**Kick-off: torpedo-shaped autonomous underwater vehicle for under-ice surveys**

A polar research institute needs a vehicle that swims under lake and sea ice on its own, maps the bed, and returns to a dock below the ice. It needs one vehicle for its next field season. We plan on one a year.

- Depth 2,000 m. Ten hours at an average 180 W from a 48 V system.
- Fresh water under lake ice, and polar sea down to -2 °C. Up to 40 °C on deck.
- It must fit a crate 3.4 m long, 0.35 m wide and 0.45 m high inside, and weigh no more than 150 kg. A crane lifts it level by two hooks under a spreader bar.
- It must turn on the spot and move sideways. With propulsion off, it must change its weight in water by 0.6 kg at any depth.
- It always swims on a safety line.
- It must run into a dock's guides nose first without harm, and charge there at 5 A through a two-pin plug with an M10x1 thread.
- The battery must come out in the field with hand tools.

The institute supplies the instruments:
- scanning sonar and echosounder, each 56 mm across and 78 high
- multibeam head, 64 x 140 x 95
- Doppler log, 130 across and 103 high
- CTD probe, 30 x 380
- acoustic modem, 80 x 210
- a docking camera and a stereo pair at 120 mm spacing, all 29 mm square
- four lamps, 56 x 72

Build cost should stay under €300,000 without the instruments, so no tooling that a single vehicle can't pay for.

We have our own machine shop and printers. Suppliers nearby do castings, forgings, sheet metal, welding, mouldings, laminates, foam, rubber, spinning and surface treatment.

# The design

**What 2,000 m does to the layout**

At 2,000 m the sea presses with about 20 MPa, so I first decide what has to stay dry. One pressure hull 280 mm across would be simple outside. In 7075 with a 12.6 mm wall, a plain 2 m tube buckles at about E/(4(1-ν²))·(t/R)³ = 17 MPa, so it would need ribs or a thicker wall, and every instrument would become a hole in it. I choose a flooded fairing instead, with small housings inside and syntactic foam in the gaps. The fairing then carries no pressure and can be plastic.

The main housing is a 7075-T6 tube, 200 outside and 182 inside. Its ends open to 184, and there the hoop stress is 2 x 20 x 100²/(100² - 92²) = 260 MPa if the caps lend no support. 6061 yields near 276 MPa, so it would leave almost nothing; 7075 yields near 500. Short-tube buckling comes at about 50 MPa. The caps are 33 thick: a solid one sees about 1.25 x 20 x (92/33)² = 194 MPa, and I estimate 290 across the row of connector holes. That needs a proof test.

The battery could sit in a similar tube. For the same 549 mm length the tube alone weighs 8.3 kg, and it would fill the section that I need for cables and keel. I put the thirteen pressure-tolerant cells in oil, in a 6061 box section 160 x 100 x 3 that weighs 2.2 kg. A sprung 0.6 L compensator keeps the oil just above sea pressure. This also saves two thick caps, which helps the cost.

**Holding depth without thrust**

A piston that pushes sea water out changes the displacement. At 60 bore the sea's push is 2,827 mm² x 20 MPa = 57 kN. An 80 bore would be shorter for the same volume, but 100 kN is beyond the roller screw's 88 kN dynamic rating. So I take 60 bore and 248 stroke, which is 0.70 L.

The drive gives 75 kN at 35 N m from a gear motor rated at 45 N m. The thrust bearing holds 190 kN static. The thinnest dry wall, at the 65 bore of the 76 mm cylinder and can, sees 149 MPa in 6061. Beside the two screw holes that hold the piston's keys, the 63 bore's 128 MPa rises nearly threefold, to about 360. That is past 6061's yield, so the cylinder must change to 7075-T6, and it needs a proof test too. A brake holds the piston. At 0.4 mm/s the full stroke takes 620 s, which is slow but enough for trim.

**Steering with no way on**

Fins do nothing at standstill, and in a 350 mm crate they could stand only 35 mm out from a 280 mm hull. Two cross thrusters of 51 N, 1.92 m apart, give 51 x 1.92 = 98 N m for turning, or a push sideways.

For cruising I swivel the main thruster. It is a bought rim-driven unit with a 170 bore, flooded, with no shaft seal. Without a hub it can't sit on a central gimbal, so three struts reach its ring: a fixed arm on top with a cardan joint, and two linear actuators below. Both actuators moving together tilt the duct; moving against each other they pan it.

Thrust of about 190 N, still an estimate, acts 112 mm below the joint and gives 21 N m. The drive is rated at 75 N m in tilt and 45 in pan. That asks about 230 N of each rod, under a fifth of the screw's ideal 2π x 0.4/0.002 = 1,257 N, so there is room for friction and thick oil.

The actuators are oil-filled too. If they were dry, the sea would push each 14 mm rod in with 3.1 kN, more than the screw can give. The screws lock themselves, so they need no brake.

**Skeleton and skin**

Five turned and milled 6061 frames form the skeleton. Rods or slotted stringers join them, except where the main housing itself is the structure. Its flange bolts to the fourth frame, and four rods from its aft cap hold the tail. The lifting eyes are on the third and fourth frames. With the weight near station 1,430, measured from the dome's tip, the aft eye takes 130 x 545/975 = 73 kg; an M8 eye is rated for 140.

The safety line pulls along the hull. An eye bolt isn't made for a sideways pull and could fail at the next crane lift, so the line has its own post on the fourth frame, 21° to starboard of the aft eye. It is turned from stainless steel, with a neck 18 across and 8 high under a 28 mm head. The line ends in a spliced eye narrower than the head, which goes round the neck before the post is screwed down, so it can't slip off. At 20 N m the M8 screw clamps with about 20/(0.2 x 0.008) = 12,500 N. With a friction of 0.15 that holds 1.9 kN along the hull, against 1.3 for the vehicle's whole weight in air.

The Doppler log sets the height of the instrument decks. With their underside 32 below the axis, its lowest point lies at 135, just inside the 140 radius. Probe and modem sit in line on the back to keep the vehicle narrow.

Nose, tunnels, tail cone and the duct's fairings are full of pockets and curved mouths, so they are sintered in PA12 without tools. The long skins are plain, so I form them from 4 mm ASA. Upper and lower halves share a form, which makes three forms for six shells. Stainless half bands, 25 x 2, clamp their ends onto the frames.

The longest shell is 963.5 mm. Fitted at 20 °C, it outgrows the aluminium by about 1.4 mm at 40 °C, and its two end gaps add up to 1.5.

Two HDPE rails run past the dome by 29.5 mm and meet the dock first. Seven zinc anodes protect the frames, the battery, the main housing and the thruster's ring.

**Floating in two kinds of water**

The foam is a 385 kg/m³ epoxy grade for 2,000 m. To float at 130 kg in polar sea water of 1.028 kg/L, the vehicle must displace about 126.5 L, and in a lake that lifts 3.5 kg less. Nine steel bars in the keel, each 0.44 kg, give way to HDPE fillers for a lake. That takes off 3.5 kg, and the bars lie under the centre of lift so the trim stays.

**Cables and assembly**

The bow instruments plug into one potted junction box, and a single trunk goes on to the main housing. Other leads run over the decks and through a channel above the battery. Holes that a cable must be threaded through pass its plug. The thruster cable follows the fixed arm and crosses the joint with slack.

Housings, actuators and battery are closed on the bench. Then the frames go together from the bow, followed by decks, battery, main housing, tail, shells, bands and rails. The electronics rack stands on the aft cap, so reaching it means drawing off the tail. I accept that to keep one rigid load path.

**Check against the brief**

- **Depth 2,000 m:** the plain walls stay below yield, but the dive cylinder as drawn doesn't at its key screws and must change to 7075-T6; then caps, dive cylinder and windows to be tested under pressure.
- **Ten hours at 180 W, 48 V:** 13 x 3.7 V x 40 Ah = 1.92 kWh, or 10.7 h on paper. The ten hours take 94 % of that and cold cells give less, so they aren't shown. The maker's capacity at -2 °C must settle it before release, or the cells must grow. With every instrument and computer on, about 137 W is gone, so the ten hours are at slow survey speed.
- **Crate:** met at 3.03 m long of 3.4, 0.30 wide of 0.35 over the bow rails and 0.39 high of 0.45 over the modem's guard.
- **Mass and lift:** met at 130 kg of 150, and 73 kg of 140 on the worse eye.
- **Fresh and sea water, -2 °C:** provided for; to be trimmed in a tank.
- **40 °C on deck:** the shells have 0.1 mm to spare on paper; to be tested, and the main shells cut shorter if they bind.
- **Turning and moving sideways:** provided for; to be tested.
- **0.6 kg change in water:** the stroke gives 0.70 kg even in fresh water, and the drive 75 kN against the sea's 57; at full depth to be tested.
- **Docking and 5 A charging:** rails, plug and charge line are there; to be tested. Lithium cells mostly can't be charged below 0 °C, so the maker must allow 5 A at -2 °C, or the battery needs a heater.
- **Battery out with hand tools:** met. Side rails, two lower half bands and the main shell come off, then two plugs, the oil hose and four M5 screws. The oil has to be topped up and bled afterwards.
- **Safety line:** it has its own post on the fourth frame, apart from the lifting eyes; the pull along the hull is to be tested.
- **Instruments:** met, all have places.
- **Cost:** not costed, so quotes must show the €300,000 before release. Sintered parts, three shared forms, the oil-filled battery and bought thrusters serve it.
- **Next field season:** not shown; delivery times are still to be asked for.

Weak spots that stay open:
- One rotor has nothing to cancel its torque. With the weight about 13 mm under the lift, the rated 6 N m heels the hull about 21°. Fixed vanes or a lower weight must reduce that; the institute must say what heel its multibeam takes.
- The controller must hold the duct within a 15° cone, because a little beyond it an actuator touches the fairing, which must be cut back there.
- There is no drop weight. After a power loss the vehicle may be slightly heavy and is hauled in by its line, so it must not dive without one. Whether that is enough, the institute has yet to say.
- The flush antenna works only on deck or on the crane.
- The port and starboard tail plugs are alike, so each actuator is run alone before the shells go on. They must be replaced by plugs with different keys.

design.py (build123d, millimetres) builds the pieces and their assembly, and ends with product, the parts list, where each made piece names the folder of its shop programs. Its other words: bodies: what moves as one, the first standing still; joins: how the copies of a body hold; joints: a tree, each at 0 in the pose drawn; stops: copies that meet at the end of a range; loops: pins that close a linkage; couples: gears, screws, belts and cables; cables: drawn only; order: each copy with the way it comes from, and how far; show: about six seconds of the product at work; yearly: how many are made in a year; spec: the ratings, loads, sizes and flows of such a product; drives: what moves each axis; balances: it walks, flies, swims or balances. Part 1 of 5:

FILE: design.py
"""Under-ice autonomous underwater vehicle: 3.0 m long, 0.28 m across, rated to 2,000 m.

In the hull's own frame x runs aft from the tip of the dome, and y and z are measured from its axis.
Turned pieces, frames and floats are built along their own z. The port side is -y.
"""
import functools
import math
from collections import namedtuple

from build123d import *


# ---- Hull
AXIS = 140  # the hull's axis above the floor
LENGTH, HULL_R = 3000, 140
NOSE_X, NOSE_R, BODY_FROM = 42, 64, 600  # the bow's curve
BODY_TO, CONE_X, CONE_R, CONE_TIP = 1930, 2680, 56, 2730  # the stern's curve
FULLNESS = 2.5  # exponent of both curves
SHELL = 4
LAND_T = 3  # the shells' ends are routed to this wall where they lie under the bands
SEAM = 0.4  # between a shell and its cover
JOGGLE = 20  # slope down to the lands under the bands
TUNNEL_X, TUNNEL_D, BOW_FLARE, STERN_FLARE = (350, 2270), 80, 14, 10
LINER_R = 54
SPINE, WAY_Y, SHELF_Z, TUNNEL_ROOM_Y, CORE_L = 37.4, 35, 44, 100, 58  # nose and bow tunnel are hollow, with foam cores on each side of spine and cable way
WINDOW_X, WINDOW_L, WINDOW_Z, WINDOW_R, WINDOW_RIM = 1400, 90, (-8, 30), 5, 2  # switch recess, port side: its rim keys both main shells at their middle

# ---- Frames and bands
FRAME_X = (278, 422, 885, 1860, 2370)
BAND_R = (121, 135.5, 140, 140, 118)  # bands are cylinders on the tapers too
BAND_W, BAND_T, BAND_GAP = 25, 2, 1
END_GAPS = (0.5, 0.5, 1, 0.5, 0.5)  # beside each frame's rib and band: the shells are fitted at 20 C and have room to 40 C
BAND_ANGLES = range(-63, 64, 21)  # screws, from the crown of each half
BAND_SLOT_W, BAND_SLOT = 3.2, (11, 50)  # key slot, along the band from the seam
BAND_LINE, BAND_LINE_W, BAND_LINE_DEEP = 10, 0.5, 0.3
BAND_DOTS, BAND_DOT_PITCH, BAND_DOT_D = (17, 27), 12, 2
SLEEVE_D, SLEEVE_L = 8, 5  # tension sleeves under the bands' ends
FRAME_T, RIB_W, FRAME_RIM, FRAME_FLAT, FRAME_CORNER = 24, 10, 14, 8.5, 6.5
BOSS_W, NECK_W, SPOKE_W, HUB_R = 20, 40, 28, 34
EYE_FRAMES = (2, 3)
LINE_POST_AT, LINE_POST_NECK, LINE_POST_HEAD = (3, 21), (18, 8), (28, 4)  # for the safety line: its frame and angle from the crown; diameter and height of neck and head
BOW_RODS = [(y, z) for y in (-66, 66) for z in (-56, 56)]
STERN_RODS = [(-44, 70), (44, 70), (-34, -76), (34, -76)]
ROD_D, ROD_STUD = 14, 12
STRINGER_T, STRINGER_LOW, STRINGER_TOP, STRINGER_BOLTS = 12, -28, 12, (-20, 4)
STRINGER_SLOT, STRINGER_WEB, STRINGER_END = (110, 20), 16, 26  # longest lightening slot, the web between two, and the solid ends
FORE_STRINGER_Y, MAIN_STRINGER_Y = 91, 109
NOSE_BOLTS, NOSE_CLAMP_BOLTS = [(y, z) for z in (90, -90) for y in (-29, 29)], [(118, -48), (118, 48)]
# Each group of aluminium pieces carries its own zinc, on a seat that is masked from the anodising like all threads
ANODES = {"Dive frame": [(-111, -8), (111, -8)], "Aft battery cover": [(26, 39)], "Fore cap": [(-39, -21)], "Aft cap": [(-25, -42)], "Tail frame": [(0, 42)], "Thruster ring": [(-22, 118)]}
ANODE_D, ANODE_H, ANODE_STUD = 24, 10, 9

# ---- Rails
RAIL_ANGLE = BAND_ANGLES[-1]  # from the keel
BOW_RAIL_T, BOW_RAIL_W, BOW_RAIL_TIP, BOW_RAIL_END = 20, 19, (-20, 82), (434, 165)
SIDE_RAIL_X, SIDE_RAIL_W, SIDE_RAIL_T, SIDE_RAIL_WALL, STAND_OFF = (860, 2145), 30, 15, 2, 3
SIDE_RAIL_NOTCH, SIDE_RAIL_NOTCH_DEEP = (900, 1000), 6
RAIL_PLUG_HEAD, RAIL_PLUG_L, RAIL_PLUG_GRIP = 3, 11, 0.08

# ---- Nose
DOME_R, DOME_T, DOME_FLANGE, DOME_GROOVE = 54, 12, 5, (110, 102, 2.3)  # the groove holds an O-ring 102x3
RECESS_X, RECESS_W, RECESS_FLOOR = (62, 238), 66, 68
DOCK_X, DOCK_Z, DOCK_W, DOCK_GUIDE_D = (92, 136), 78, 62, 14
DOCK_BOLTS = [(x, y) for x in (97, 113) for y in (-9, 9)]
DOCK_POCKET_X, DOCK_POCKET_W, DOCK_POCKET_DEEP = (118, 131.5), 30, 4
DOCK_FLUTE_Y, DOCK_FLUTE_R, DOCK_FLUTE_DEEP = 16.5, 8.5, 1
DOCK_SLIT, DOCK_WELL_X, DOCK_WELL_D = 5, 162, 15  # the dock's lead is laid in through a slit under the block, and its far plug drops through the well
BRACKET_X, BRACKET_FLOOR, TONGUE_W = (139, 170, 180, 237), 84, 28
BRACKET_BOLTS = [(152, -9, 89), (152, 9, 89), (230, -25, 102), (230, 25, 102)]  # x, y, seat of the head
SONAR_X, SONAR_D, SONAR_H, SONAR_SEAT = 200, 56, 78, 55
NOSE_ROOM_X, NOSE_ROOM_H = 150, 94
NOSE_POCKETS = (NOSE_ROOM_X, NOSE_ROOM_X + CORE_L)
ANTENNA_D, ANTENNA_FACE_D, ANTENNA_Z, DISH_BLEND = 48, 34, (86, 123), 10
CABLE_DROP_X, CABLE_DROP_Z = 235, -78  # the nose's cables drop here to pass under the bow tunnel

DECK_T, OUTLET_D, OUTLET_H = 4, 18, 19
DECK_Z = STRINGER_LOW - DECK_T
FORE_DECK_X, FORE_DECK_BOLTS = (488, 862), (496, 660, 845)
LAMP_DECK_X, LAMP_DECK_BOLTS = (903, 1036), (925, 1027)
LOG_DECK_X, LOG_DECK_BOLTS = (1660, 1765), (1670, 1755)
FORE_LAMPS, AFT_LAMPS = [(525, -62), (525, 62)], [(1000, -45), (1000, 45)]
LAMP_D, LAMP_H, LAMP_OPENING = 56, 72, 66
STEREO_X, STEREO_BASE, STEREO_OPENING = 700, 120, 74
STEREO = [(STEREO_X, 0), (STEREO_X + STEREO_BASE, 0)]
MULTIBEAM_X, MULTIBEAM_FACE, MULTIBEAM_OPENING = 610, (56, 90), (64, 98, 10)
LOG_X, LOG_D, LOG_H, LOG_OPENING = 1705, 130, 95, 140
JUNCTION_X, JUNCTION, JUNCTION_PLUG, JUNCTION_PITCH = 942, (44, 160, 24), (13, 22), 14
FORE_PLUGS = ("port lamp", "antenna", "camera", "dock", "stereo 1", "stereo 2", "multibeam", "echosounder", "sonar", "probe", "starboard lamp")  # from port to starboard
AFT_PLUGS, TRUNK_PLUG_D = {"port lamp": -72, "trunk": -22, "starboard lamp": 72}, 18
SENSOR_BOLTS, STEREO_BOLTS, LOG_BOLTS = [(0, -19), (0, 19)], [(0, -26), (0, 26)], [(x, y) for x in (-30, 30) for y in (-35, 35)]
MULTIBEAM_BOLTS = [(x, y) for x in (-22, 22) for y in (-48, 48)]
CAMERA, CAMERA_L, HOLDER_D, HOLDER_L, HOLDER_LEDGE, HOLDER_BOLTS = 29, 30, 46, 44, 22, [(0, -19), (0, 19)]
CAMERA_PLUG, HOLDER_ROOM, HOLDER_LIP = (16, 13, 12), (42, 28.5, 19), 2  # under the ledge is room for an angled RJ45 plug and a loop of its lead

# ---- On the back
PROBE_X, PROBE_D, PROBE_Z, PROBE_CLAMP_X = (455, 835), 30, 168, (570, 725)
PROBE_CLAMP_W, PROBE_BOLTS, PROBE_BASE_W, PROBE_CABLE_X = 22, (-27, 21), 26, 856
GRIP_T, GRIP_W, GRIP_RIB, GRIP_SQUEEZE = 2, 20, (2, 1), 0.4  # clamps and straps press ribbed rubber onto the plain bodies of probe and modem
GRIP_ROOM = 2 * (GRIP_T - GRIP_SQUEEZE)
PROBE_COLLAR_D, PROBE_COLLAR = 32, (36, 50)
MODEM_X, MODEM_D, MODEM_STRAP_X, MODEM_STRAP_W, MODEM_FOOT = (1495, 1705), 80, (1525, 1620), 22, 24
MODEM_Z, MODEM_CABLE_X = HULL_R + MODEM_D / 2, 1470
VENT_D = 2.5  # station and angle from the crown of each vent hole:
FORE_VENTS = [(458, 14), (513, 25), (562, 33), (474, -31), (520, -24), (576, -18)]
MAIN_VENTS = [*((x, 0) for x in (925, 962, 1000, 1230, 1335)), *((x, 33) for x in (1140, 1165, 1190)), *((x, -40) for x in (1155, 1200, 1245, 1290))]
CROWN_VENTS = {0: [(400, 0)], 1: [(PROBE_CABLE_X, 7)], 3: [(1886, 0), (2348, 0)]}  # air leaves the other bays at their crowns
AFT_SLOT_AT, AFT_SLOT = (1975, -48), (44, 14)  # vent in the aft cover; in the shell under it, it drains
GROMMET_D = 18  # cables pass the covers with their plugs on
SWITCH_Z, WELL_BOLTS = 21, (-30, 30)
SWITCH_SHANK, SWITCH_PLUG_D, SWITCH_PLUG_L, SWITCH_PLUG_THREAD = 22, 14, 24, 8  # its lead is plugged on behind the nut

# ---- Dive cell: 60 bore by 248 stroke sweeps 0.7 L
DIVE_X, DIVE_Z, DIVE_D, DIVE_BORE, DIVE_STROKE = FRAME_X[1] + FRAME_T / 2, 46, 76, 60, 248
HONED_L, LEAD_IN, REAR_BORE, CAN_BORE, MOUTH = 284, 8, 63, 65, 67  # the bore steps up toward the mouth, so that no seal touches a cross hole on its way in
PISTON_L, PISTON_BORE, PISTON_HEAD_Z, DOG_Z, DOG_D, KEYWAY_FLOOR = 366, 42, 309, 297, 8, 25
KEY, KEY_CORNER, KEY_PLAY = (20, 12, 5), 3, 0.1  # a bronze key swivels on each dog screw: 650 N on a flank of 59 mm2 is 11 MPa at the drive's 35 N m
SEAL_GROOVE_W, SCRAPER_Z, PISTON_SEAL_Z, SEAL_CORD = 3.2, 3.5, (9.5, 16.7), 2.62  # the seals' grooves are to ISO 7425-1
ROLLER_D, ROLLER_NUT_D, PISTON_NUT_L, ROLLER_COLLAR = 27, 53, 55, 10  # roller screw 27x2
THRUST = (60, 30, 18)  # roller thrust bearing 89306
CARRIER_L, DIVE_BLOCK_L, DIVE_SPIGOT, DIVE_MOUTH_L, DIVE_CAN_L, DIVE_CAN_FLOOR, DIVE_MOTOR_D, DIVE_MOTOR_L = 16, 58, (27, 25), 12, 203, 14, 62, 150
OVERRUN = 1  # crown and keyways stay so far from their ends when the nut meets a collar of its screw
DIVE_LEAD, DIVE_MOTOR_PCD, DIVE_FOOT_PCD = 2, 50, 68
DIVE_PORT = (DIVE_BORE + 2, 30)  # a slot as high as the bore, so that water and silt run out and air rises out
DIVE_PLUG_R, DIVE_PLUG_D, DIVE_PLUG_H = 19, 10, 12.5  # on the motor's back

# ---- Battery: 13 cells in oil
BATTERY_X, BATTERY_L, BATTERY_Z, BATTERY_W, BATTERY_H, BATTERY_WALL, BATTERY_R = 1057, 549, -59, 160, 100, 3, 8
COVER_T, COVER_SPIGOT, GASKET_T, GASKET_SQUEEZE = 12, 4, 2, 0.4
# The compensator holds 0.6 L against a need of 0.32: 0.19 from a warm deck to full depth, 0.11 as the cells empty, and 0.02 of air left at filling.
OIL_BAG_X, OIL_BAG, OIL_BAG_CORNER, OIL_HOSE_Z, OIL_HOSE_WAY = 930, (62, 160, 84), 30, -42, 14
OIL_BAG_BOLTS = [(x, y) for x in (-20, 20) for y in (-68, 68)]
CELLS, CELL, CELL_TAB = 13, (36, 148, 82), 50
PAD_T, PAD_GAP = 5, 4  # a pad on each side of every cell takes up its tolerance and 7 % of swelling, 33 mm in all, before it is down to a third
CELL_PITCH = CELL[0] + PAD_GAP
LINK, LINK_ARCH = (CELL_PITCH + 14, 20, 1.5), (20, 3)  # the braid's arch: span and rise
TRAY_PLAY, TRAY_FLOOR, TRAY_WAY = 0.2, 2, 130  # the leads run in the way over the cells
TRAY_WALLS, TRAY_WALL_H, TRAY_POST_D, TRAY_POSTS = {"fore": 2, "aft": 5}, 75, 8, [(y, z) for y in (-46, 46) for z in (-32, 15)]
PACK_FUSE, PACK_FUSE_AT = (20, 40, 12), (-63, -10)
BATTERY_ROD_D, BATTERY_RODS = 10, [(y, z) for y in (-45.5, 45.5) for z in (-57, 57)]  # the covers are screwed hard onto these, which sets the gaskets' squeeze
BATTERY_PORTS = {"power": (-52, 37), "relief": (0, 37), "data": (52, 37)}  # seen from ahead

# ---- Main housing
HOUSING_X, HOUSING_L, HOUSING_D, HOUSING_BORE, HOUSING_SEAL_D = 1815, 365, 200, 182, 184
HOUSING_FLANGE_D, HOUSING_FLANGE_T, HOUSING_FLANGE_PCD, FLANGE_RECESS_D = 226, 10, 213, 236
CAP_T, CAP_SPIGOT, CAP_PCD, CAP_PLAY = 15, 18, 192, 0.14  # 7075 at 20 MPa: 290 MPa across the row of ports, 205 MPa in the tube, which buckles at 49 MPa
FORE_PORTS = {"trunk": (-39, 26), "modem": (-13, 26), "dive cell": (13, 26), "bow thruster": (39, 26), "battery data": (-52, 0), "switch": (-26, 0), "log": (0, 0), "vacuum": (26, 0), "battery": (52, 0)}
AFT_PORTS = {"main thruster": (-16, 72), "stern thruster": (16, 72), "port actuator": (13, -66), "starboard actuator": (-13, -66)}  # seen from ahead
WIDE_PORTS = {"trunk": "Trunk connector", **dict.fromkeys(("battery", "main thruster", "bow thruster", "stern thruster"), "Power connector")}  # M16x1.5; the others are M12x1.5
# Rack and drives stand on the aft cap and slide out with it and the tail; a rack connector parts them from the fore cap.
AFT_WALL = HOUSING_X + HOUSING_L - CAP_SPIGOT
RACK_X, RACK_SHOULDER, RACK_W, RACK_T, RACK_Z, RACK_FOOT, RACK_FOOT_W, RACK_BEND = 1864, 2090, 160, 4, -22, 30, 136, 5
RACK_BOLTS, RACK_SLOT_X = [(-50, -40), (0, -40), (50, -40)], 1911
STEADY_X, STEADY_L, STEADY_BORE, STEADY_FOOT, STEADY_BOLTS = 1904, 14, 174, 4, [(1925, -74), (1925, 74)]  # the ring that carries the rack's free end and the fan
FAN, FAN_T, FAN_BORE, FAN_PITCH, FAN_Z, FAN_WEB = 40, 20, 37.4, 32, 58, 6  # it blows the rack's 55 W to the tube's wall
LEAK_PROBE, LEAK_PROBE_Z = (20, 10, 4), -78
BOARD_X, BOARD, BOARD_T, BOARD_LIFT = 2063, (104, 124), 1.6, 5
BOARD_BOLTS = [(x, y) for x in (-47, 47) for y in (-57, 57)]
BOARD_PLUGS = {"supply": (-42, -40), "dive motor": (-42, 32), "starboard motor": (-42, 8), "port motor": (-42, -16), "brake": (-28, 53), "dive encoder": (0, 53), "leak": (24, 53),
               "starboard signals": (44, 38), "port signals": (44, 16), "thrusters": (44, -6), "computer": (44, -28), "debug": (24, -53)}
# bought units on the rack: place (x, y), side (1 on top), size of the body
RACK_UNITS = {"Contactor": ((1882, -53), 1, (36, 30, 42)), "Main fuse": ((1882, 0), 1, (20, 30, 22)), "Fuse block": ((1882, 53), 1, (36, 30, 30)), "Gyro": ((1964, 0), 1, (89, 89, 74)),
              "Rack socket": ((1879, 0), -1, (30, 90, 36)), "Navigation computer": ((1947, 0), -1, (58, 90, 28)), "Image computer": ((2033, 0), -1, (108, 108, 36)), "Converter": ((2120, 0), -1, (64, 116, 22))}
RACK_PLUG, RACK_PLUG_Z, RACK_PINS = (36, 90, 30), -40, (-36, 36)
MAIN_DRIVE, SIDE_DRIVE, MAIN_DRIVE_AT, SIDE_DRIVES_AT = (50, 84, 32), (26, 44, 14), (0, 36), [(-35, -3), (35, -3)]
UNIT_BASE, UNIT_LUG = 3, 6

# ---- Tail
PIVOT_X, PIVOT_Z, SWING = 2805, 112, 15
TAIL_X = FRAME_X[4] + FRAME_T / 2
STRUT_ANGLES = (-120, 120)  # of the actuators, from the retaining arm on top
SECTORS = (60, 180, 300)  # between the struts
STRUT_ROOT_R, STRUT_END_R, STRUT_ROOM, STRUT_ROOM_L = 62, 120, (24, 35), 340  # each swings in a taper hole of the cone
ARM_ROOT_Z, ARM_W, ARM_H, ARM_BOLTS = 70, 22, 30, (-7.5, 8.5)
ARM_SLOT = (-12, 34)  # its sides in cone and float: to starboard the thruster's 20 mm plug passes the arm
CROSS, FORK_T, FORK_W, FORK_DEEP = 30, 8, 18, 22  # cardan joint
FLANGED_BUSH_BORE, FLANGED_BUSH_OD, FLANGED_BUSH_L, FLANGED_BUSH_FLANGE, FLANGED_BUSH_T, FLANGED_BUSH_CH = 8, 10, 7.5, 15, 1, 0.8
FORK_GAP = CROSS + 2 * FLANGED_BUSH_T + 0.2
CLEVIS_W, CLEVIS_H, CLEVIS_GAP, CLEVIS_EARS, CLEVIS_BALL, CLEVIS_BOLTS = 20, 34, 14, (6, 5), 25, (-6, 6)
CONE_BOLTS = [(-78, 50), (78, 50), (0, -93)]
DUCT_X, RING_X, RING_T, DUCT_BORE = 2800, 2882, 16, 170
STATOR_D, STATOR_L, STATOR_FLANGE_D, STATOR_FLANGE_T, STATOR_PCD = 216, 64, 250, 5, 236
FAIRING_PCD, THRUSTER_GLAND, THRUSTER_WAY_D = 262, (26, 96), 22  # the way passes the thruster's plug
ARM_FLOATS = {"Fore float": (2575, 76, 120), "Aft float": (2700, 66, 120)}  # station, diameter, length
COMPENSATOR_D, COMPENSATOR_L, COMPENSATOR_PORT_R, COMPENSATOR_BOLTS = 64, 100, 14, [(0, 20), (0, -22)]

# ---- Tail actuator, along its axis from the fore ball
ACT_D, ACT_BORE, ACT_TUBE_D, ACT_TUBE_BORE, ACT_STROKE, ACT_LEAD = 42, 34, 35, 28, 120, 2
ACT_RELIEF, ACT_MOUTH_L, ACT_LEAD_IN = 1.5, 7, 2  # each bore is so much wider at its mouth, so that no seal touches a cross hole on its way in
ROD_END_SEAT, CAN_FACE, CAN_FLOOR, MOTOR_FACE = 21, 36, 46, 138
ACT_PLAY = 0.1  # of the spigots, before anodising
ACT_SPIGOT, ACT_COLLAR, ACT_BLOCK_L, RETAINER_T, NUT_L = 16, 4, 36, 6, 22
NUT_HOME = MOTOR_FACE + ACT_BLOCK_L + RETAINER_T
GLAND_Z = NUT_HOME + NUT_L + ACT_STROKE
PUSH_ROD_D, GUIDE_R, GUIDE_D, GUIDE_SEAT, ACT_MOTOR_R, ACT_PORT_R = 14, 10.5, 4, 4, 13, 13.5

# ---- Floats and ballast
FLOAT_GRADE = "epoxy syntactic foam, 385 kg/m3, for 2,000 m of service"  # the vehicle is balanced for this grade
PAD_GRADE = "open-cell polyurethane foam, 150 kg/m3, oil-proof, self-adhesive on one face"
# Floats are bonded with dabs of silicone, which a wire cuts where a screw under them must come out.
FLOAT_R, FLOAT_CORNER, TROUGH_W, AIR_WAY = HULL_R - SHELL - 0.1, 6.5, 80, 4
SLEEVE_FLOAT_X, STERN_FLOAT_X, STERN_WAY = (1877, 2199.5), (2200, 2346), (108, 86, 10.5)  # the way for rods, plugs and cables: width, height, corner
STERN_COLLAR_D, STERN_COLLAR_BORE, STERN_COLLAR_END = 224, 164, 2356  # the stern float's collar lies under the shell's joggle, round the actuators' cables
TAIL_FLOAT_X, TAIL_FLOAT_NECK = (2383, 2407, 2716), 168  # the neck lies between the cone's bosses
CORE_R, INLET_CORE_L, INLET_CORE_BORE, NOZZLE_CORE_Z = 125, 60, 204, (27, 110)  # foam inside the duct's fairings
# The keel has 16 places for bars (1) and fillers (0), set in a tank: a bar moved by one place trims 0.4 degrees, and for a lake all nine bars give way to fillers.
# The bars' middle lies under the centre of lift, so the vehicle is level with them and without them.
BALLAST, KEEL = (80, 20, 34.5), (0, 0, 0, 0, 0, 0, 1, 1, 1, 1, 1, 1, 0, 1, 1, 1)  # the last filler is filed to fit between the battery's covers
TRIM_BOLTS, TRIM_T, TRIM_R, TRIM_TOP, TRIM_COUNT = [(-45, -104), (45, -104)], 5, 128, -40, 3  # plates low in the bow balance the tail and stiffen the roll
# length of each kind, and the stations of its fore face
FLOAT_PLACES = {"Nose float": (CORE_L, NOSE_POCKETS[:1]), "Temple float": (CORE_L - 0.2, NOSE_POCKETS[1:]), "Tunnel float": (CORE_L, [TUNNEL_X[0] - CORE_L, TUNNEL_X[0]]),
                "Bow float": (115, [445]), "Bay float": (97, [560, 657, 754]), "Saddle float": (101, range(445, 849, 101)), "Upper frame float": (41, [860]), "Lower frame float": (29, [869]),
                "Box float": (67, [902, 969]), "Cell float": (105, [1036, 1141, 1246]),
                "Crown float": (109, [1351]), "Way float": (20, [1460]), "Top float": (112, [1480, 1592]), "Cap float": (92, [1704]), "Arch float": (47, [1796]),
                "Chin float": (102, [466]), "Sonar float": (185, [568]), "Stereo float": (115, [753]), "Cradle float": (60, [902]), "Lamp float": (76, [962]),
                "Keel float": (109, range(1059, 1604, 109)), "Log float": (169, [1627]), "Inlet float": (INLET_CORE_L - 0.1, [RING_X - INLET_CORE_L])}
PAIRED = ("Nose float", "Temple float", "Tunnel float", "Upper frame float", "Way float", "Keel float")  # one on each side
WELL_PLAY, SONAR_WELL = 2, (68, 146, 10.5)  # the belly's floats have a well round each sensor

# ---- Standard screws, all A4-80: pitch, clearance hole, head diameter, key
METRIC = {3: (0.5, 3.4, 5.5, 2.5), 4: (0.7, 4.5, 7, 3), 5: (0.8, 5.5, 8.5, 4), 6: (1, 6.6, 10, 5), 8: (1.25, 9, 13, 6), 10: (1.5, 11, 16, 8), 12: (1.75, 13.5, 18, 10)}
INSERT_L, COVER_INSERT_L = {3: 6, 4: 6, 5: 10}, {3: 4}  # heat-set inserts in the printed pieces and the covers
PORT_PITCH = 1.5  # bulkhead connectors M12x1.5 and M16x1.5
UP, DOWN, FORE, AFT = Vector(0, 0, 1), Vector(0, 0, -1), Vector(-1, 0, 0), Vector(1, 0, 0)
LOW, HIGH = (Align.CENTER, Align.CENTER, Align.MIN), (Align.CENTER, Align.CENTER, Align.MAX)


# ======================================================================== features
Drill = namedtuple("Drill", "at along d depth thread reach pitch sink bore", defaults=(0, 0, 0, 0, None))
Turned = namedtuple("Turned", "profile grooves threads", defaults=((), ()))
Groove = namedtuple("Groove", "start end d inside", defaults=(False,))
Thread = namedtuple("Thread", "d pitch start end inside", defaults=(False,))


def plain(d, at, along, depth):
    return Drill(Vector(at), Vector(along), d, depth)


def clear(m, at, along, depth, sunk=False, bored=0):
    """A clearance hole for the screw M<m>, countersunk, or counterbored so deep."""
    return Drill(Vector(at), Vector(along), METRIC[m][1], depth, sink=round(2.24 * m, 2) if sunk else 0, bore=(METRIC[m][2] + 1, bored) if bored else None)


def tapped(m, at, along, reach, through=0, pitch=0):
    """A hole threaded for the length reach: blind, or drilled on through so much wall."""
    pitch = pitch or METRIC[m][0]
    return Drill(Vector(at), Vector(along), round(m - pitch, 2), through or reach + 3 * pitch, m, reach, pitch)


def socket(m, at, along, depth):
    """The hole for a heat-set insert M<m>, with room behind it for the screw's tip."""
    return plain(m + 1, at, along, depth)


def anode_seats(piece, z, along):
    return [tapped(6, (*p, z), along, ANODE_STUD + 0.5)._replace(depth=ANODE_STUD + 2.5) for p in ANODES.get(piece, [])]


def spanner_holes(d, across, z, deep):
    return [plain(d, *radial(a, across / 2, z), deep) for a in (90, 270)]


def drill(holes):
    """Cuts the holes out of the piece that is being built."""
    tools = []
    for h in holes:
        r = h.d / 2
        if h.thread:
            mouth = [(h.thread / 2, 0), (h.thread / 2, h.reach), (r, h.reach)]
        elif h.sink:
            mouth = [(h.sink / 2, 0), (r, h.sink / 2 - r)]
        elif h.bore:
            mouth = [(h.bore[0] / 2, 0), (h.bore[0] / 2, h.bore[1]), (r, h.bore[1])]
        else:
            mouth = [(r, 0)]
        shank = [(r, h.depth)] if h.depth > mouth[-1][1] else []
        half = Wire.make_polygon([(x, 0, z) for x, z in [(0, 0), *mouth, *shank, (0, h.depth + 0.6 * r)]])
        tools.append(Solid.revolve(Face(half), 360, Axis.Z).moved(Plane(h.at, z_dir=h.along).location))
    add(tools, mode=Mode.SUBTRACT)


def circle_of(pcd, count, start=0):
    return [(pcd / 2 * math.cos(math.radians(start + k * 360 / count)), pcd / 2 * math.sin(math.radians(start + k * 360 / count))) for k in range(count)]


def radial(angle, r, z=0):
    """A point at an angle from +y toward +x, and the way from it to the z axis."""
    out = Vector(math.sin(math.radians(angle)), math.cos(math.radians(angle)), 0)
    return out * r + (0, 0, z), -out


def profile(*points, edge=0.5):
    """The half section of a turned piece through (diameter, z), up the outside and down the bore, with its square edges chamfered."""
    corners, out = [Vector(d / 2, z) for d, z in points], []
    for before, here, after in zip(corners[-1:] + corners, corners, corners[1:] + corners[:1]):
        come, go = (here - before).normalized(), (after - here).normalized()
        sharp = edge and here.X > 0 and come.cross(go).Z > 0.99
        out += [here - come * edge, here + go * edge] if sharp else [here]
    return [(round(p.X, 3), round(p.Y, 3)) for p in out]


def half_section(points, grooves=()):
    with BuildSketch(Plane.XZ) as sketch:
        Polygon(*points, align=None)
        for g in grooves:
            with Locations((g.d / 2, g.start)):
                Rectangle(g.d / 2 if g.inside else 20, g.end - g.start, align=(Align.MAX if g.inside else Align.MIN, Align.MIN), mode=Mode.SUBTRACT)
    return sketch.sketch


def turned(shape, holes=(), face_groove=None):
    """A turned piece with its grooves and holes."""
    with BuildPart() as piece:
        revolve(half_section(shape.profile, shape.grooves), Axis.Z)
        if face_groove:
            revolve(half_section(ring(*face_groove, edge=0).profile), Axis.Z, mode=Mode.SUBTRACT)
        if holes:
            drill(holes)
    return piece.part


def ring(outer, inner, start, end, edge=0.3):
    return Turned(profile((inner, start), (outer, start), (outer, end), (inner, end), edge=edge))


def plate(outline, thickness, holes=()):
    with BuildPart() as piece:
        extrude(outline, thickness, dir=UP)
        if holes:
            drill(holes)
    return piece.part


def station(x, y=0, z=0):
    """Lays a piece's own z along the hull, with its x to starboard and its y up."""
    return Plane((x, y, z), x_dir=(0, 1, 0), z_dir=AFT).location


# ======================================================================== hull lines
def hull_r(x):
    if x < BODY_FROM:
        return HULL_R - (HULL_R - NOSE_R) * ((BODY_FROM - x) / (BODY_FROM - NOSE_X)) ** FULLNESS
    return HULL_R - (HULL_R - CONE_R) * (max(x - BODY_TO, 0) / (CONE_X - BODY_TO)) ** FULLNESS


def inside_at(x):
    return hull_r(x) - SHELL * math.hypot(1, hull_r(x + 0.5) - hull_r(x - 0.5)) - 0.1


def hull_line(start, end, inset=0):
    """Edges along the hull in the plane z = 0, so far under its skin."""
    cuts = [start, *(x for x in (BODY_FROM, BODY_TO) if start < x < end), end]
    under = lambda x: Vector(x, hull_r(x) - inset * math.hypot(1, hull_r(x + 0.5) - hull_r(x - 0.5)))
    return [Edge.make_line(under(a), under(b)) if BODY_FROM <= a < BODY_TO else Edge.make_spline([under(a + (b - a) * k / 8) for k in range(9)]) for a, b in zip(cuts, cuts[1:])]


def hull_plan(start, end, inset=0):
    """Half of the hull's plan between two stations; past CONE_X it closes in the round tip."""
    line = hull_line(start, min(end, CONE_X), inset)
    with BuildSketch() as plan:
        with BuildLine():
            add(line)
            if end > CONE_X:
                Spline(line[-1] @ 1, (end - inset, 0), tangents=(line[-1] % 1, (0, -1)))
                Polyline((end - inset, 0), (start, 0), line[0] @ 0)
            else:
                Polyline(line[-1] @ 1, (end, 0), (start, 0), line[0] @ 0)
        make_face()
    return plan.sketch


@functools.cache
def hull_body(start, end, inset=0):
    with BuildPart() as body:
        revolve(hull_plan(start, end, inset).rotate(Axis.X, -90), Axis.X)
    return body.part


def seat_r(k):
    """Radius of a frame's rib, and of the shells' lands, under band k."""
    return BAND_R[k] - BAND_T


def land(k, side):
    """Station at which a shell ends against the rib of frame k."""
    return FRAME_X[k] + side * (RIB_W / 2 + END_GAPS[k])


def band_room(k):
    """What a printed section leaves free for frame k and its band."""
    with BuildSketch() as room:
        with Locations((FRAME_X[k], 0)):
            Rectangle(FRAME_T, seat_r(k) - LAND_T + 0.05, align=(Align.CENTER, Align.MIN))
        with Locations((FRAME_X[k], seat_r(k))):
            Rectangle(BAND_W + 2 * END_GAPS[k], 20, align=(Align.CENTER, Align.MIN))
    return room.sketch


def keep_half(side):
    split(bisect_by=Plane.XY, keep=Keep.TOP if side > 0 else Keep.BOTTOM)


# ======================================================================== long shells
def rebate(k, side):
    """Station at which a shell's land ends beside band k."""
    return FRAME_X[k] + side * (BAND_W / 2 + END_GAPS[k])


def shell_lines(k):
    """Inner and outer line of the shell between frames k and k + 1, with a joggle and a routed land under each band."""
    a, b, ra, rb = land(k, 1), land(k + 1, -1), seat_r(k), seat_r(k + 1)
    edge_a, edge_b, step = rebate(k, 1), rebate(k + 1, -1), SHELL - LAND_T
    run, shift = 1 / math.tan(math.radians(JOGGLE)), SHELL * math.tan(math.radians(JOGGLE / 2))
    top_a, top_b = edge_a + run * (hull_r(edge_a) - ra - step), edge_b - run * (hull_r(edge_b) - rb - step)
    inside, outside = hull_line(top_a + shift, top_b - shift, SHELL), hull_line(top_a, top_b)
    with BuildLine() as inner:
        Polyline((a, ra - LAND_T), (edge_a + shift, ra - LAND_T), inside[0] @ 0)
        add(inside)
        Polyline(inside[-1] @ 1, (edge_b - shift, rb - LAND_T), (b, rb - LAND_T))
    with BuildLine() as outer:
        Polyline((a, ra - LAND_T), (a, ra), (edge_a, ra), (edge_a, ra + step), outside[0] @ 0)
        add(outside)
        Polyline(outside[-1] @ 1, (edge_b, rb + step), (edge_b, rb), (b, rb), (b, rb - LAND_T))
    return inner.edges(), outer.edges()


@functools.cache
def shell(k):
    """The upper half between frames k and k + 1. Lower shells are built the same way up."""
    inner, outer = shell_lines(k)
    with BuildPart() as half:
        revolve(Face(Wire([*inner, *outer])), Axis.X, 180)
        split(bisect_by=Plane.XY.offset(SEAM / 2))
    return half.part


def on_skin(x, angle, lift=0):
    """A point on the hull's back at an angle from the crown, and the way inward."""
    out = Vector(0, math.sin(math.radians(angle)), math.cos(math.radians(angle)))
    return out * (hull_r(x) + lift) + (x, 0, 0), -out


def vents(places, wall=SHELL):
    return [plain(VENT_D, *on_skin(x, angle, 0.5), wall + 2) for x, angle in places]


PROBE_SOCKETS = [socket(3, (x, y, math.sqrt(HULL_R ** 2 - y ** 2) + 0.5), DOWN, SHELL + 1.5) for x in PROBE_CLAMP_X for y in PROBE_BOLTS]
MODEM_SOCKETS = [socket(3, *on_skin(x, s * MODEM_FOOT), SHELL + 0.5) for x in MODEM_STRAP_X for s in (-1, 1)]
FORE_COVER_HOLES = [*PROBE_SOCKETS, plain(GROMMET_D, *on_skin(PROBE_CABLE_X, 0), SHELL + 1), *vents(FORE_VENTS + CROWN_VENTS[1])]
MAIN_COVER_HOLES = [*MODEM_SOCKETS, plain(GROMMET_D, *on_skin(MODEM_CABLE_X, 0), SHELL + 1), *vents(MAIN_VENTS)]
AFT_SHELL_HOLES = vents(CROWN_VENTS[3])


def switch_notch(z, inset=0):
    """The part of the switch recess that reaches from the seam to z, with its rim; mirrored about the seam."""
    grow = WINDOW_RIM + 0.2 - inset
    with BuildSketch() as notch:
        RectangleRounded(WINDOW_L + 2 * grow, 2 * (abs(z) + grow), max(WINDOW_R + grow, 4.1))
    return notch.sketch


def openings(rounds, rectangle=None):
    with BuildSketch() as sketch:
        for d, places in rounds:
            with Locations(*places):
                Circle(d / 2)
        if rectangle:
            with Locations((MULTIBEAM_X, 0)):
                RectangleRounded(*rectangle)
    return sketch.sketch


def fore_openings():
    return openings([(LAMP_OPENING, FORE_LAMPS), (STEREO_OPENING, STEREO)], MULTIBEAM_OPENING)


def main_openings():
    return openings([(LAMP_OPENING, AFT_LAMPS), (LOG_OPENING, [(LOG_X, 0)])])


def make_fore_cover():
    with BuildPart() as cover:
        add(shell(1))
        drill(FORE_COVER_HOLES)
    return cover.part


def make_fore_shell():
    with BuildPart() as lower:
        add(shell(1))
        extrude(fore_openings(), HULL_R + 1, mode=Mode.SUBTRACT)
    return lower.part


def make_main_cover():
    with BuildPart() as cover:
        add(shell(2))
        with BuildSketch(Plane.XZ):
            with Locations((WINDOW_X, 0)):
                add(switch_notch(WINDOW_Z[1]))
        extrude(amount=HULL_R + 1, mode=Mode.SUBTRACT)
        drill(MAIN_COVER_HOLES)
    return cover.part


def make_main_shell():
    with BuildPart() as lower:
        add(shell(2))
        extrude(main_openings(), HULL_R + 1, mode=Mode.SUBTRACT)
        with BuildSketch(Plane.XZ):
            with Locations((WINDOW_X, 0)):
                add(switch_notch(WINDOW_Z[0]))
        extrude(amount=-HULL_R - 1, mode=Mode.SUBTRACT)
    return lower.part


def aft_slot():
    with BuildSketch() as slot:
        with Locations(AFT_SLOT_AT):
            SlotOverall(*AFT_SLOT)
    return slot.sketch


def make_aft_shell():
    with BuildPart() as half:
        add(shell(3))
        extrude(aft_slot(), HULL_R + 1, mode=Mode.SUBTRACT)
        with BuildSketch(Plane.XZ):
            with Locations((TUNNEL_X[1], 0)):
                Circle(LINER_R + 0.3)
        extrude(amount=HULL_R + 1, both=True, mode=Mode.SUBTRACT)
        drill(AFT_SHELL_HOLES)
    return half.part


# ======================================================================== frames, stringers and bands
FACE = FRAME_T / 2


def from_fore(m, places, under=3):
    return [clear(m, (*p, -FACE), UP, FRAME_T, bored=m + under) for p in places]


def from_aft(m, places, under=3):
    return [clear(m, (*p, FACE), DOWN, FRAME_T, bored=m + under) for p in places]


def stringer_bolts(y):
    return [(s * y, z) for s in (-1, 1) for z in STRINGER_BOLTS]


def on_strut(angle, r, across=0):
    """(y, z) at a radius on a strut's ray, and so far beside it."""
    a = math.radians(angle)
    return r * math.sin(a) + across * math.cos(a), r * math.cos(a) - across * math.sin(a)


DIVE_FOOT = [(y, DIVE_Z + z) for y, z in circle_of(DIVE_FOOT_PCD, 4, 45)]
HOUSING_BOLTS = circle_of(HOUSING_FLANGE_PCD, 6, 30)
STRUT_WAY_R, PLUG_WAY_R, PLUG_WAY_D = (STRUT_ROOT_R - ACT_PORT_R, STRUT_ROOT_R + ACT_PORT_R + 2), 82, 17  # oil hose inside, cable outside; the cable's hole passes its plug
FRAME_BOLTS = [  # screws that pass through each frame
    {"rods": from_fore(6, BOW_RODS), "nose": from_aft(5, NOSE_BOLTS)},
    {"rods": from_aft(6, BOW_RODS), "stringers": from_fore(6, stringer_bolts(FORE_STRINGER_Y)), "dive cell": from_fore(4, DIVE_FOOT)},
    {"fore stringers": from_aft(6, stringer_bolts(FORE_STRINGER_Y)), "main stringers": from_fore(6, stringer_bolts(MAIN_STRINGER_Y))},
    {"stringers": from_aft(6, stringer_bolts(MAIN_STRINGER_Y), HOUSING_FLANGE_T + 1), "housing": from_fore(5, HOUSING_BOLTS, 1)},
    {"rods": from_aft(6, STERN_RODS), "arm": from_fore(8, [(0, ARM_ROOT_Z + z) for z in ARM_BOLTS]), "cone": from_fore(5, CONE_BOLTS),
     "clevises": from_fore(5, [on_strut(a, STRUT_ROOT_R, b) for a in STRUT_ANGLES for b in CLEVIS_BOLTS], 1), "compensator": from_fore(4, COMPENSATOR_BOLTS)},
]
FRAME_OTHER_HOLES = [[], [*anode_seats("Dive frame", FACE, DOWN), *(tapped(6, (*p, FACE), DOWN, 14) for p in TRIM_BOLTS)], [], [],
                     [*anode_seats("Tail frame", -FACE, UP), *(plain(d, (*on_strut(a, r), -FACE), UP, FRAME_T) for a in STRUT_ANGLES for d, r in ((8, COMPENSATOR_PORT_R), (8, STRUT_WAY_R[0]), (PLUG_WAY_D, PLUG_WAY_R)))]]


def band_screw(k, lower, angle):
    """Size of what holds the band there: a rail's screw, a lifting eye, the line post's screw or a band screw."""
    if lower and abs(angle) == RAIL_ANGLE and k < 4:
        return 6
    return 8 if not lower and (angle == 0 and k in EYE_FRAMES or (k, angle) == LINE_POST_AT) else 3


def frame_face_holes(k):
    return [h for holes in FRAME_BOLTS[k].values() for h in holes] + FRAME_OTHER_HOLES[k]


def frame_rim_holes(k):
    return [tapped(m := band_screw(k, lower, a), *radial(a + 180 * lower, seat_r(k)), {3: 9, 6: 13, 8: 13}[m]) for lower in (0, 1) for a in BAND_ANGLES]


def frame_blank(k):
    """The housing's frame is a ring, with a recess for the housing's flange."""
    rib, shoulder, floor = 2 * seat_r(k), 2 * (seat_r(k) - LAND_T) - 0.2, FACE - HOUSING_FLANGE_T
    bore = HOUSING_D + 0.3 if k == 3 else 0
    recess = [(FLANGE_RECESS_D, FACE), (FLANGE_RECESS_D, floor), (bore, floor)] if bore else [(0, FACE)]
    return Turned(profile((bore, -FACE), (shoulder, -FACE), (shoulder, -RIB_W / 2), (rib, -RIB_W / 2), (rib, RIB_W / 2), (shoulder, RIB_W / 2), (shoulder, FACE), *recess))


def frame_windows(k):
    """What is cut out of frame k: all inside its rim but bosses, pads and spokes."""
    bosses = [BOW_RODS + NOSE_BOLTS, BOW_RODS + TRIM_BOLTS, [], [], STERN_RODS + CONE_BOLTS][k]
    with BuildSketch() as windows:
        Circle(seat_r(k) - FRAME_RIM)
        Rectangle(2 * (seat_r(k) - FRAME_FLAT - 8), 2 * HULL_R, mode=Mode.INTERSECT)
        for y, z in bosses:
            out = Vector(y, z).normalized() * 20
            with Locations(Vector(y, z) + out):
                SlotCenterToCenter(40, BOSS_W, rotation=math.degrees(math.atan2(z, y)), mode=Mode.SUBTRACT)
        if k in (1, 2):
            with Locations(*[(s * (FORE_STRINGER_Y + 20), (STRINGER_LOW + STRINGER_TOP) / 2) for s in (-1, 1)]):
                RectangleRounded(60, STRINGER_TOP - STRINGER_LOW + 4, 8, mode=Mode.SUBTRACT)
            with Locations((0, DIVE_Z)):
                Circle(DIVE_D / 2 + (2 if k == 1 else 6), mode=Mode.SUBTRACT)
                Rectangle(NECK_W, HULL_R, align=(Align.CENTER, Align.MIN), mode=Mode.SUBTRACT)
        if k == 4:
            with PolarLocations(60, 3, 90):
                Rectangle(120, SPOKE_W, mode=Mode.SUBTRACT)
            Circle(HUB_R, mode=Mode.SUBTRACT)
        offset(amount=-FRAME_CORNER)
        offset(amount=FRAME_CORNER)
        if k in (1, 2):
            with Locations((0, DIVE_Z)):
                SlotOverall(*DIVE_PORT, rotation=90) if k == 1 else Circle(DIVE_D / 2 + 0.15)
    return windows.sketch


def make_frame(k):
    with BuildPart() as frame:
        revolve(half_section(frame_blank(k).profile), Axis.Z)
        Box(2 * (seat_r(k) - FRAME_FLAT), 2 * HULL_R, FRAME_T, mode=Mode.INTERSECT)  # room for the tension sleeves
        if k != 3:
            extrude(frame_windows(k), FRAME_T, both=True, mode=Mode.SUBTRACT)
        drill(frame_face_holes(k) + frame_rim_holes(k))
    return frame.part


def bay(k):
    """Stations of the faces between frames k and k + 1."""
    return FRAME_X[k] + FACE, FRAME_X[k + 1] - FACE


BATTERY_COVER_X = (BATTERY_X - GASKET_T + GASKET_SQUEEZE, BATTERY_X + BATTERY_L + GASKET_T - GASKET_SQUEEZE)  # their inner faces
BATTERY_EAR_X = (BATTERY_COVER_X[0] - COVER_T / 2, BATTERY_COVER_X[1] + COVER_T / 2)
WELL_BOLT_Z = 7


def stringer_holes(k):
    start, end = bay(k)
    holes = [tapped(6, (x, 0, z), way, 16) for x, way in ((start, AFT), (end, FORE)) for z in STRINGER_BOLTS]
    holes += [tapped(4, (x, 0, STRINGER_LOW), UP, 10) for x in (FORE_DECK_BOLTS if k == 1 else LAMP_DECK_BOLTS + LOG_DECK_BOLTS)]
    if k == 2:
        holes += [tapped(5, (x, 0, STRINGER_LOW), UP, 13) for x in BATTERY_EAR_X]
        holes += [tapped(4, (WINDOW_X + x, -STRINGER_T / 2, WELL_BOLT_Z), (0, 1, 0), STRINGER_T, STRINGER_T) for x in WELL_BOLTS]
    return holes


def stringer_slots(k):
    """Lightening slots in the stringer's side, with a web at each screw."""
    start, end = bay(k)
    posts = sorted({start + STRINGER_END - STRINGER_WEB / 2, end - STRINGER_END + STRINGER_WEB / 2, *(h.at.X for h in stringer_holes(k) if start < h.at.X < end)})
    with BuildSketch(Plane.XZ) as slots:
        for a, b in zip(posts, posts[1:]):
            count = math.ceil((b - a) / (STRINGER_SLOT[0] + STRINGER_WEB))
            if b - a > STRINGER_WEB + STRINGER_SLOT[1]:
                with Locations(((a + b) / 2, (STRINGER_LOW + STRINGER_TOP) / 2)):
                    with GridLocations((b - a) / count, 0, count, 1):
                        SlotOverall((b - a) / count - STRINGER_WEB, STRINGER_SLOT[1])
    return slots.sketch


def make_stringer(k):
    start, end = bay(k)
    with BuildPart() as stringer:
        with Locations((start, 0, STRINGER_LOW)):
            Box(end - start, STRINGER_T, STRINGER_TOP - STRINGER_LOW, align=(Align.MIN, Align.CENTER, Align.MIN))
        extrude(stringer_slots(k), STRINGER_T, both=True, mode=Mode.SUBTRACT)
        drill(stringer_holes(k))
    return stringer.part


BOW_ROD_L = bay(0)[1] - bay(0)[0]
STERN_ROD_X = HOUSING_X + HOUSING_L + CAP_T
STERN_ROD_L = bay(3)[1] - STERN_ROD_X
BOW_ROD = ring(ROD_D, 0, 0, BOW_ROD_L, 0.5)
BOW_ROD_HOLES = [tapped(6, (0, 0, 0), UP, 14), tapped(6, (0, 0, BOW_ROD_L), DOWN, 14)]

STERN_ROD = Turned(profile((0, -ROD_STUD + 2), (8, -ROD_STUD + 2), (8, 0), (ROD_D, 0), (ROD_D, STERN_ROD_L), (0, STERN_ROD_L), edge=0.8), [Groove(-2.5, 0, 6.2)], [Thread(8, 1.25, -ROD_STUD + 2, -2.5)])
STERN_ROD_HOLES = [tapped(6, (0, 0, STERN_ROD_L), DOWN, 14), plain(4, (ROD_D / 2, 0, 25), FORE, ROD_D)]  # the cross hole takes a tommy bar


def make_bow_rod():
    return turned(BOW_ROD, BOW_ROD_HOLES)


def make_stern_rod():
    return turned(STERN_ROD, STERN_ROD_HOLES)


def band_holes(k, lower):
    return [clear(m := band_screw(k, lower, a), *radial(a, BAND_R[k]), BAND_T + 0.5, sunk=m == 3) for a in BAND_ANGLES]


def band_sweep(k):
    """Degrees that a half band goes round."""
    return 180 - math.degrees(BAND_GAP / seat_r(k))


def on_band(k, side, along, r, z=0):
    """A point so far along a half band from one of its ends, and the way inward."""
    return radial(side * (band_sweep(k) / 2 - math.degrees(along / (seat_r(k) + BAND_T / 2))), r, z)


def band_dots(k):
    return [plain(BAND_DOT_D, *on_band(k, side, along, BAND_R[k], s * BAND_DOT_PITCH / 2), 0.2) for side in (-1, 1) for along in BAND_DOTS for s in (-1, 1)]


def make_band(k, lower):
    with BuildPart() as band:
        with BuildSketch(Plane.XZ.rotated((0, 0, 90 - band_sweep(k) / 2))):
            with Locations((seat_r(k), 0)):
                Rectangle(BAND_T, BAND_W, align=(Align.MIN, Align.CENTER))
        revolve(axis=Axis.Z, revolution_arc=band_sweep(k))
        for side in (-1, 1):
            at, way = on_band(k, side, sum(BAND_SLOT) / 2, BAND_R[k] + 1)
            with BuildSketch(Plane(at, x_dir=way.cross(UP), z_dir=way)):
                SlotOverall(BAND_SLOT[1] - BAND_SLOT[0], BAND_SLOT_W)
            extrude(amount=BAND_T + 4, mode=Mode.SUBTRACT)
            at, way = on_band(k, side, BAND_LINE, BAND_R[k] + 1)
            with BuildSketch(Plane(at, x_dir=way.cross(UP), z_dir=way)):
                Rectangle(BAND_LINE_W, BAND_W + 2)
            extrude(amount=BAND_LINE_DEEP + 1, mode=Mode.SUBTRACT)
        drill(band_holes(k, lower) + band_dots(k))
    return band.part


SLEEVE = ring(SLEEVE_D, 0, 0, SLEEVE_L)
PLAIN_SLEEVE_HOLE, TAPPED_SLEEVE_HOLE = [clear(3, (0, 0, SLEEVE_L), DOWN, SLEEVE_L)], [tapped(3, (0, 0, SLEEVE_L), DOWN, SLEEVE_L, SLEEVE_L)]


def make_plain_sleeve():
    return turned(SLEEVE, PLAIN_SLEEVE_HOLE)


def make_tapped_sleeve():
    return turned(SLEEVE, TAPPED_SLEEVE_HOLE)


LINE_POST_H = LINE_POST_NECK[1] + LINE_POST_HEAD[1]
LINE_POST_HOLE = [clear(8, (0, 0, LINE_POST_H), DOWN, LINE_POST_H)]


def make_line_post():
    """The safety line's eye lies round its neck, shut in between band and head."""
    (neck, rise), (head, _) = LINE_POST_NECK, LINE_POST_HEAD
    return turned(Turned(profile((0, 0), (neck, 0), (neck, rise), (head, rise), (head, LINE_POST_H), (0, LINE_POST_H), edge=0.8)), LINE_POST_HOLE)


# ======================================================================== rails
def bow_rail_edge(x):
    """Radius of the bow rail's straight outer edge."""
    (x0, r0), (x1, r1) = BOW_RAIL_TIP, BOW_RAIL_END
    return r0 + BOW_RAIL_W / 2 + (x - x0) * (r1 - r0 - BOW_RAIL_W / 2) / (x1 - x0)


def bow_rail_outline():
    """x along the hull, y out from its axis; a foot stands on each of the first two bands."""
    tip, (end, _), foot = BOW_RAIL_TIP[0], BOW_RAIL_END, BAND_W / 2 - 4
    inner = lambda x, more=0: (x, bow_rail_edge(x) - BOW_RAIL_W + more)
    a, b = FRAME_X[:2]
    with BuildSketch() as outline:
        with BuildLine():
            Polyline(inner(tip), inner(a - 60), (a - foot - 5, BAND_R[0] + 2), (a - foot, BAND_R[0]), (a + foot, BAND_R[0]), inner(a + foot + 4, 1), inner(b - foot - 2),
                     (b - foot, BAND_R[1]), (end - 1, BAND_R[1]), BOW_RAIL_END, (tip, bow_rail_edge(tip)))
            RadiusArc((tip, bow_rail_edge(tip)), inner(tip), -BOW_RAIL_W / 2)
        make_face()
        fillet([v for v in outline.vertices() if v.X in (a - foot - 5, a + foot + 4, b - foot - 2)], 4.5)
    return outline.sketch


RAIL_GRIP, RAIL_WASHER = 13.5, 1.6  # what a bow rail's screw passes through
BOW_RAIL_HOLES = [clear(6, (x, r + 35, BOW_RAIL_T / 2), (0, -1, 0), 35)._replace(bore=(13, 35 - RAIL_GRIP)) for x, r in zip(FRAME_X[:2], BAND_R)]
SIDE_RAIL_R = HULL_R + STAND_OFF
SIDE_RAIL_HOLES = [clear(6, (x, SIDE_RAIL_R + SIDE_RAIL_T, 0), (0, -1, 0), SIDE_RAIL_T, bored=SIDE_RAIL_T - SIDE_RAIL_WALL) for x in FRAME_X[2:4]]


def make_bow_rail():
    return plate(bow_rail_outline(), BOW_RAIL_T, BOW_RAIL_HOLES)


def make_side_rail():
    with BuildPart() as rail:
        with BuildSketch(Plane.YZ.offset(SIDE_RAIL_X[0])):
            with Locations((SIDE_RAIL_R + SIDE_RAIL_T / 2, 0)):
                Rectangle(SIDE_RAIL_T, SIDE_RAIL_W)
                Rectangle(SIDE_RAIL_T - 2 * SIDE_RAIL_WALL, SIDE_RAIL_W - 2 * SIDE_RAIL_WALL, mode=Mode.SUBTRACT)
        extrude(amount=SIDE_RAIL_X[1] - SIDE_RAIL_X[0])
        with Locations((SIDE_RAIL_NOTCH[0], SIDE_RAIL_R, 0)):
            Box(SIDE_RAIL_NOTCH[1] - SIDE_RAIL_NOTCH[0], SIDE_RAIL_NOTCH_DEEP, SIDE_RAIL_W, align=(Align.MIN, Align.MIN, Align.CENTER), mode=Mode.SUBTRACT)
        drill(SIDE_RAIL_HOLES)
    return rail.part


def make_rail_plug():
    with BuildPart() as plug:
        Box(SIDE_RAIL_T, SIDE_RAIL_W, RAIL_PLUG_HEAD, align=LOW)
        fillet(plug.faces().sort_by(Axis.Z)[-1].edges(), RAIL_PLUG_HEAD - 1)
        Box(*(size - 2 * SIDE_RAIL_WALL + RAIL_PLUG_GRIP for size in (SIDE_RAIL_T, SIDE_RAIL_W)), RAIL_PLUG_L, align=HIGH)
        chamfer(plug.faces().sort_by(Axis.Z)[0].edges(), 1)
    return plug.part


# ======================================================================== nose
DOME_SEAT = DOME_R + DOME_FLANGE  # station of the camera housing's face
NOSE_HOUSING_FLOOR, NOSE_HOUSING_D = 132, 60
NOSE_HOUSING = Turned(profile((84, DOME_SEAT), (118, DOME_SEAT), (118, 82), (NOSE_HOUSING_D, 108), (NOSE_HOUSING_D, NOSE_ROOM_X), (0, NOSE_ROOM_X),
                              (0, NOSE_HOUSING_FLOOR), (HOLDER_D, NOSE_HOUSING_FLOOR), (HOLDER_D, 90), (84, 68), edge=0.4), [Groove(72, 76, 115.6)], [Thread(118, 1.5, DOME_SEAT, 72)])
NOSE_HOUSING_HOLES = [tapped(12, (0, 0, NOSE_ROOM_X), DOWN, 14, NOSE_ROOM_X - NOSE_HOUSING_FLOOR, PORT_PITCH), *(tapped(3, (*p, NOSE_HOUSING_FLOOR), UP, 9) for p in HOLDER_BOLTS), *spanner_holes(4, 118, 79, 4)]
DOME_RING = Turned(profile((109, 44), (116, 44), (116, 50), (126, 50), (126, 72), (118, 72), (118, DOME_R - 1), (109, DOME_R - 1), edge=0.4),
                   [Groove(DOME_R - 1, DOME_R + 3, 119, True)], [Thread(118, 1.5, DOME_R + 3, 72, True)])
DOME_RING_HOLES = spanner_holes(3, 116, 47, 4)


def make_nose_housing():
    return turned(NOSE_HOUSING, NOSE_HOUSING_HOLES, (*DOME_GROOVE[:2], DOME_SEAT, DOME_SEAT + DOME_GROOVE[2]))


def make_dome_ring():
    return turned(DOME_RING, DOME_RING_HOLES)


def make_dome():
    with BuildPart() as dome:
        with BuildSketch(Plane.XZ):
            with BuildLine():
                RadiusArc((0, 0), (DOME_R, DOME_R), -DOME_R)
                Polyline((DOME_R, DOME_R), (DOME_R + 4, DOME_R), (DOME_R + 4, DOME_SEAT), (DOME_R - DOME_T, DOME_SEAT), (DOME_R - DOME_T, DOME_R))
                RadiusArc((DOME_R - DOME_T, DOME_R), (0, DOME_T), DOME_R - DOME_T)
                Line((0, DOME_T), (0, 0))
            make_face()
        revolve(axis=Axis.Z)
    return dome.part


HOLDER_FOOT = 10
HOLDER_HOLES = [clear(3, (*p, HOLDER_L), DOWN, HOLDER_L, bored=HOLDER_L - HOLDER_FOOT) for p in HOLDER_BOLTS]
HOLDER_SET_HOLE = [socket(4, (HOLDER_D / 2, 0, HOLDER_LEDGE + 12), FORE, 9)]


def make_camera_holder():
    with BuildPart() as holder:
        Cylinder(HOLDER_D / 2 - 0.3, HOLDER_L, align=LOW)
        with Locations((0, 0, HOLDER_LEDGE)):
            Box(CAMERA + 0.2, CAMERA + 0.2, HOLDER_L, align=LOW, mode=Mode.SUBTRACT)
        Box(CAMERA - 2 * HOLDER_LIP, CAMERA - 2 * HOLDER_LIP, HOLDER_L, align=LOW, mode=Mode.SUBTRACT)
        with BuildSketch():
            Circle(HOLDER_ROOM[0] / 2)
            Rectangle(HOLDER_D, HOLDER_ROOM[1], mode=Mode.INTERSECT)
        extrude(amount=HOLDER_ROOM[2], mode=Mode.SUBTRACT)
        with Locations(*[(x, math.copysign(HOLDER_D / 2, y), HOLDER_FOOT) for x, y in HOLDER_BOLTS]):  # the counterbores are open to the side
            Box(METRIC[3][2] + 1, HOLDER_D - 2 * HOLDER_BOLTS[1][1], HOLDER_L, align=LOW, mode=Mode.SUBTRACT)
        drill(HOLDER_HOLES + HOLDER_SET_HOLE)
    return holder.part


def make_camera():
    with BuildPart() as camera:
        Box(CAMERA, CAMERA, CAMERA_L, align=LOW)  # 29 x 29 industrial camera with a C-mount lens
        chamfer(camera.edges().filter_by(Axis.Z), 1.5)
        with Locations((0, 0, CAMERA_L)):
            Cylinder(14, 20, align=LOW)
        with Locations((0, 0, CAMERA_L + 20)):
            Cone(6, 11, 3, align=HIGH, mode=Mode.SUBTRACT)
        Box(*CAMERA_PLUG, align=HIGH)
    return camera.part


def recess_outline():
    with BuildSketch() as outline:
        with Locations((sum(RECESS_X) / 2, 0)):
            RectangleRounded(RECESS_X[1] - RECESS_X[0], RECESS_W, 7)
    return outline.sketch


def bracket_outline(play=0):
    tip, neck, shoulder, end = BRACKET_X
    side = [(tip - play, TONGUE_W / 2 + play), (neck - play, TONGUE_W / 2 + play), (shoulder - play, RECESS_W / 2 - 1 + play), (end + play, RECESS_W / 2 - 1 + play)]
    with BuildSketch(Plane.XY.offset(BRACKET_FLOOR)) as outline:
        Polygon(*[(x, -y) for x, y in side], *side[::-1], align=None)
        fillet(outline.vertices().group_by(Axis.X)[-1], 6 + play)
    return outline.sketch


def nose_hollows():
    """A stepped pocket on each side of the spine, open toward the first frame."""
    with BuildPart() as hollows:
        for x in NOSE_POCKETS:
            with Locations(station(x)):
                Cylinder(inside_at(x) + 0.1, FRAME_X[0] - FACE + 1 - x, align=LOW)
        Box(2 * FRAME_X[0], 2 * SPINE, 2 * HULL_R, mode=Mode.SUBTRACT)
    return hollows.part
